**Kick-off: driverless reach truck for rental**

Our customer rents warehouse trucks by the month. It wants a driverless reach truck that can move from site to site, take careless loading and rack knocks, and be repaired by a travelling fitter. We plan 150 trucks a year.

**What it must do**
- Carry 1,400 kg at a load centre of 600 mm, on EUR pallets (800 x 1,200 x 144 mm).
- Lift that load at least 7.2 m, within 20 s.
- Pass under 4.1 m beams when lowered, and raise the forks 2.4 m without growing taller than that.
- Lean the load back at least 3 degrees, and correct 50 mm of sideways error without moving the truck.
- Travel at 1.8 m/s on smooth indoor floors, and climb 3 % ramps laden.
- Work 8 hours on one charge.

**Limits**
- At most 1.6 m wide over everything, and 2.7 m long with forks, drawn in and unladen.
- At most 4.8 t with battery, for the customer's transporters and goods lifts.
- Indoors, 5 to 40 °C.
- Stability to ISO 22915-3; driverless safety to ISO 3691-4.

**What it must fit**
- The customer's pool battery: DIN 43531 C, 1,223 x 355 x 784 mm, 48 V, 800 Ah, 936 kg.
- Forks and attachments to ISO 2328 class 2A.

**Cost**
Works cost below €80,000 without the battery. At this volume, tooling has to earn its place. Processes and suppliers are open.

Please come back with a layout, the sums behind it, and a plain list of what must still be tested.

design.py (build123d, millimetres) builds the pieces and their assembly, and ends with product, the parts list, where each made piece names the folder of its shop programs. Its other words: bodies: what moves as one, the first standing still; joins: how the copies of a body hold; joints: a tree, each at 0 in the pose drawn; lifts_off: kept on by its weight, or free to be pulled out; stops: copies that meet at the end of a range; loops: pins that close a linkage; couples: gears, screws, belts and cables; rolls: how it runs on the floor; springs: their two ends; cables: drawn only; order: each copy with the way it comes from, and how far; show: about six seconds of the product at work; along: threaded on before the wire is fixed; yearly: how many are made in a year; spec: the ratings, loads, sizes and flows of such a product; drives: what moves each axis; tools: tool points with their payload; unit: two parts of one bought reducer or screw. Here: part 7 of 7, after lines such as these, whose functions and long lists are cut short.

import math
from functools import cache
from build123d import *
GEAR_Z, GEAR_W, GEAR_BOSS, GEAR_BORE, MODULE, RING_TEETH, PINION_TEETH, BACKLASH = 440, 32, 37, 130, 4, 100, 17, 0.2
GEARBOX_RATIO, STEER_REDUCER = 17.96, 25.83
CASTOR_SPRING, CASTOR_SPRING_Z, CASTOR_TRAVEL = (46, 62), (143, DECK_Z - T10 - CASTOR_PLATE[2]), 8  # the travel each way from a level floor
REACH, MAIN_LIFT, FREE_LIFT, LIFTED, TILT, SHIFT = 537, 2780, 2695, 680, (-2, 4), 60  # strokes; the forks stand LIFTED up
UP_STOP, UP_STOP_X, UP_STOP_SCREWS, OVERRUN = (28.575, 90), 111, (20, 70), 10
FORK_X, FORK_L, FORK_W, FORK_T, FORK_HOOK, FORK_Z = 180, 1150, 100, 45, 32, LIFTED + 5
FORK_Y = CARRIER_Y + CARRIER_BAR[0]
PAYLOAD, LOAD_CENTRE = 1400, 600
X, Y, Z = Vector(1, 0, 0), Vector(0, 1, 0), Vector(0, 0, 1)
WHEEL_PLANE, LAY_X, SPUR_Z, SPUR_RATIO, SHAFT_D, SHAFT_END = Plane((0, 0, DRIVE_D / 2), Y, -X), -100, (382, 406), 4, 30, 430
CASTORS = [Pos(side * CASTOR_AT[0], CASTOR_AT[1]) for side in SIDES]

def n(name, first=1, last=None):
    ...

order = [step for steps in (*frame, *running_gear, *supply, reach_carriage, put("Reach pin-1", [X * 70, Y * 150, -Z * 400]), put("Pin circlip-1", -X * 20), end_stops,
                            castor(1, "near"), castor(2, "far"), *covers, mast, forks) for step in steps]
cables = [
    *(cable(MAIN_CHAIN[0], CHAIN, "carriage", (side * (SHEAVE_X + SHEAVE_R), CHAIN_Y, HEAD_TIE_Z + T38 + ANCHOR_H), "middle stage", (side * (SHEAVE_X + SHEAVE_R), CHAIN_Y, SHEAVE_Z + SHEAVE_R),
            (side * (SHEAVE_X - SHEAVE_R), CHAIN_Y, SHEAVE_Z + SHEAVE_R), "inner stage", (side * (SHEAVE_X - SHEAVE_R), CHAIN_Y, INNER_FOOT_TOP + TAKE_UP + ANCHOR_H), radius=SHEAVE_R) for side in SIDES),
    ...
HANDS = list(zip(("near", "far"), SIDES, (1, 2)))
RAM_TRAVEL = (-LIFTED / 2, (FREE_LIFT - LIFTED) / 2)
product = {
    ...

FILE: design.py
    "stops": [*({"joint": "reach", "at": at, "between": ["Reach cylinder rod-1", "Reach cylinder barrel-1"]} for at in (0, REACH)),
              *({"joint": "reach", "at": at, "between": [f"Roller-{roller}", f"Reach buffer-{buffer}"]} for at, roller, buffer in ((0, 1, 1), (REACH, 2, 3))),
              *({"joint": "main lift", "at": at, "between": ["Main piston-1", f"Main {end}-1"]} for at, end in ((0, "base"), (MAIN_LIFT, "gland"))),
              *({"joint": "free lift ram", "at": at, "between": ["Free lift piston-1", f"Free lift {end}-1"]} for at, end in zip(RAM_TRAVEL, ("base", "gland"))),
              {"joint": "free lift", "at": FREE_LIFT - LIFTED + OVERRUN, "between": ["Roller plate-1", "Up stop-1"]},
              *({"joint": "tilt", "at": at, "between": ["Tilt cylinder rod-1", "Tilt cylinder barrel-1"]} for at in TILT),
              *({"joint": "side shift", "at": at, "between": ["Shift cylinder rod-1", "Shift cylinder barrel-1"]} for at in (-SHIFT, SHIFT)),
              *({"joint": f"{hand} castor travel", "at": at, "between": [f"Castor plunger-{k}", f"Castor housing-{k}"]} for hand, _, k in HANDS for at in (-CASTOR_TRAVEL, CASTOR_TRAVEL))],
    "springs": [{"copy": f"Castor spring-{k}", "from": ["chassis", list(CASTORS[k - 1].position + Z * CASTOR_SPRING_Z[1])],
                 "to": [f"{hand} castor plunger", list(CASTORS[k - 1].position + Z * CASTOR_SPRING_Z[0])]} for hand, _, k in HANDS],
    "couples": [
        {"follows": "steering pinion", "drive": "steer", "ratio": -RING_TEETH / PINION_TEETH, "between": ["Steering pinion-1", "Ring gear-1"]},
        {"follows": "layshaft", "drive": "drive wheel", "ratio": GEARBOX_RATIO / SPUR_RATIO, "between": ["Gearbox layshaft-1", "Gearbox output-1"], "unit": True},
        {"follows": "traction rotor", "drive": "layshaft", "ratio": -SPUR_RATIO, "between": ["Gearbox input-1", "Gearbox layshaft-1"], "unit": True},
        {"follows": "chain bow", "drive": "reach", "ratio": 0.5, "cable": True},
        {"follows": "inner lift", "drive": "main lift", "ratio": 1, "cable": True},
        {"follows": "free lift", "drive": "free lift ram", "ratio": 2, "cable": True}],
    "rolls": {"along": list(Y), "wheels": [["drive wheel", "Drive tyre-1"], ["near load wheel", "Load tyre-1"], ["far load wheel", "Load tyre-2"],
                                           *([f"{hand} castor wheel", f"Castor tyre-{k}"] for hand, _, k in HANDS)], "driven_by": "drive wheel"},
    "drives": [  # Cylinders: rated at 175 bar, peak at the relief's 200, the lifts at 145 and 165; the reach as it pulls. Their brake is a load-holding valve
        {"joint": "steer", "by": ["Steering motor case-1", "Steering motor shaft-1"], "rated": 340, "peak": 680, "speed": 90},
        {"joint": "drive wheel", "by": ["Traction stator-1", "Traction rotor-1"], "rated": 560, "peak": 1280, "speed": 636, "brake": True, "with": "steer"},
        {"joint": "reach", "by": ["Reach cylinder barrel-1", "Reach cylinder rod-1"], "rated": 22000, "peak": 25000, "speed": 200, "brake": True},
        {"joint": "main lift", "by": ["Main barrel-1", "Main rod-1"], "rated": 66000, "peak": 75000, "speed": 260, "brake": True},
        {"joint": "free lift ram", "by": ["Free lift barrel-1", "Free lift rod-1"], "rated": 55000, "peak": 63000, "speed": 260, "brake": True},
        {"joint": "tilt", "by": ["Tilt cylinder barrel-1", "Tilt cylinder rod-1"], "rated": 14300, "peak": 16300, "speed": 2, "brake": True},
        {"joint": "side shift", "by": ["Shift cylinder barrel-1", "Shift cylinder rod-1"], "rated": 22000, "peak": 25000, "speed": 50, "brake": True}],
    "tools": [{"on": "Fork-1", "at": [0, FORK_Y + FORK_T + LOAD_CENTRE, FORK_Z + FORK_T], "payload_kg": PAYLOAD}],
    "cables": cables,
    "order": order,
    "show": [{"move": {"steer": 60}, "seconds": 0.6}, {"move": {"steer": 0}, "seconds": 0.5}, {"move": {"drive wheel": -220}, "seconds": 1},
             {"move": {"free lift ram": RAM_TRAVEL[1]}, "seconds": 1}, {"move": {"main lift": 1500}, "seconds": 1}, {"move": {"reach": REACH, "side shift": SHIFT}, "seconds": 0.8},
             {"move": {"tilt": TILT[1], "main lift": 1550}, "seconds": 0.4}, {"move": {"reach": 0, "side shift": 0}, "seconds": 0.8},
             {"move": {"main lift": 0}, "seconds": 0.8}, {"move": {"free lift ram": 0, "tilt": 0, "drive wheel": 0}, "seconds": 1}],
    "spec": {"grams": 4310000,
             "volts": 48, "run_hours": 8,
             "loads": [*({"in": barrel_copy, "bar": 200} for barrel_copy in (*n("Main barrel", 1, 2), "Free lift barrel-1")),
                       *({"on": f"Fork-{k}", "newtons": round(9.81 * PAYLOAD / 2), "way": list(-Z), "at": [side * FORK_X, FORK_Y + FORK_T + LOAD_CENTRE, FORK_Z + FORK_T]} for _, side, k in HANDS)]},
}
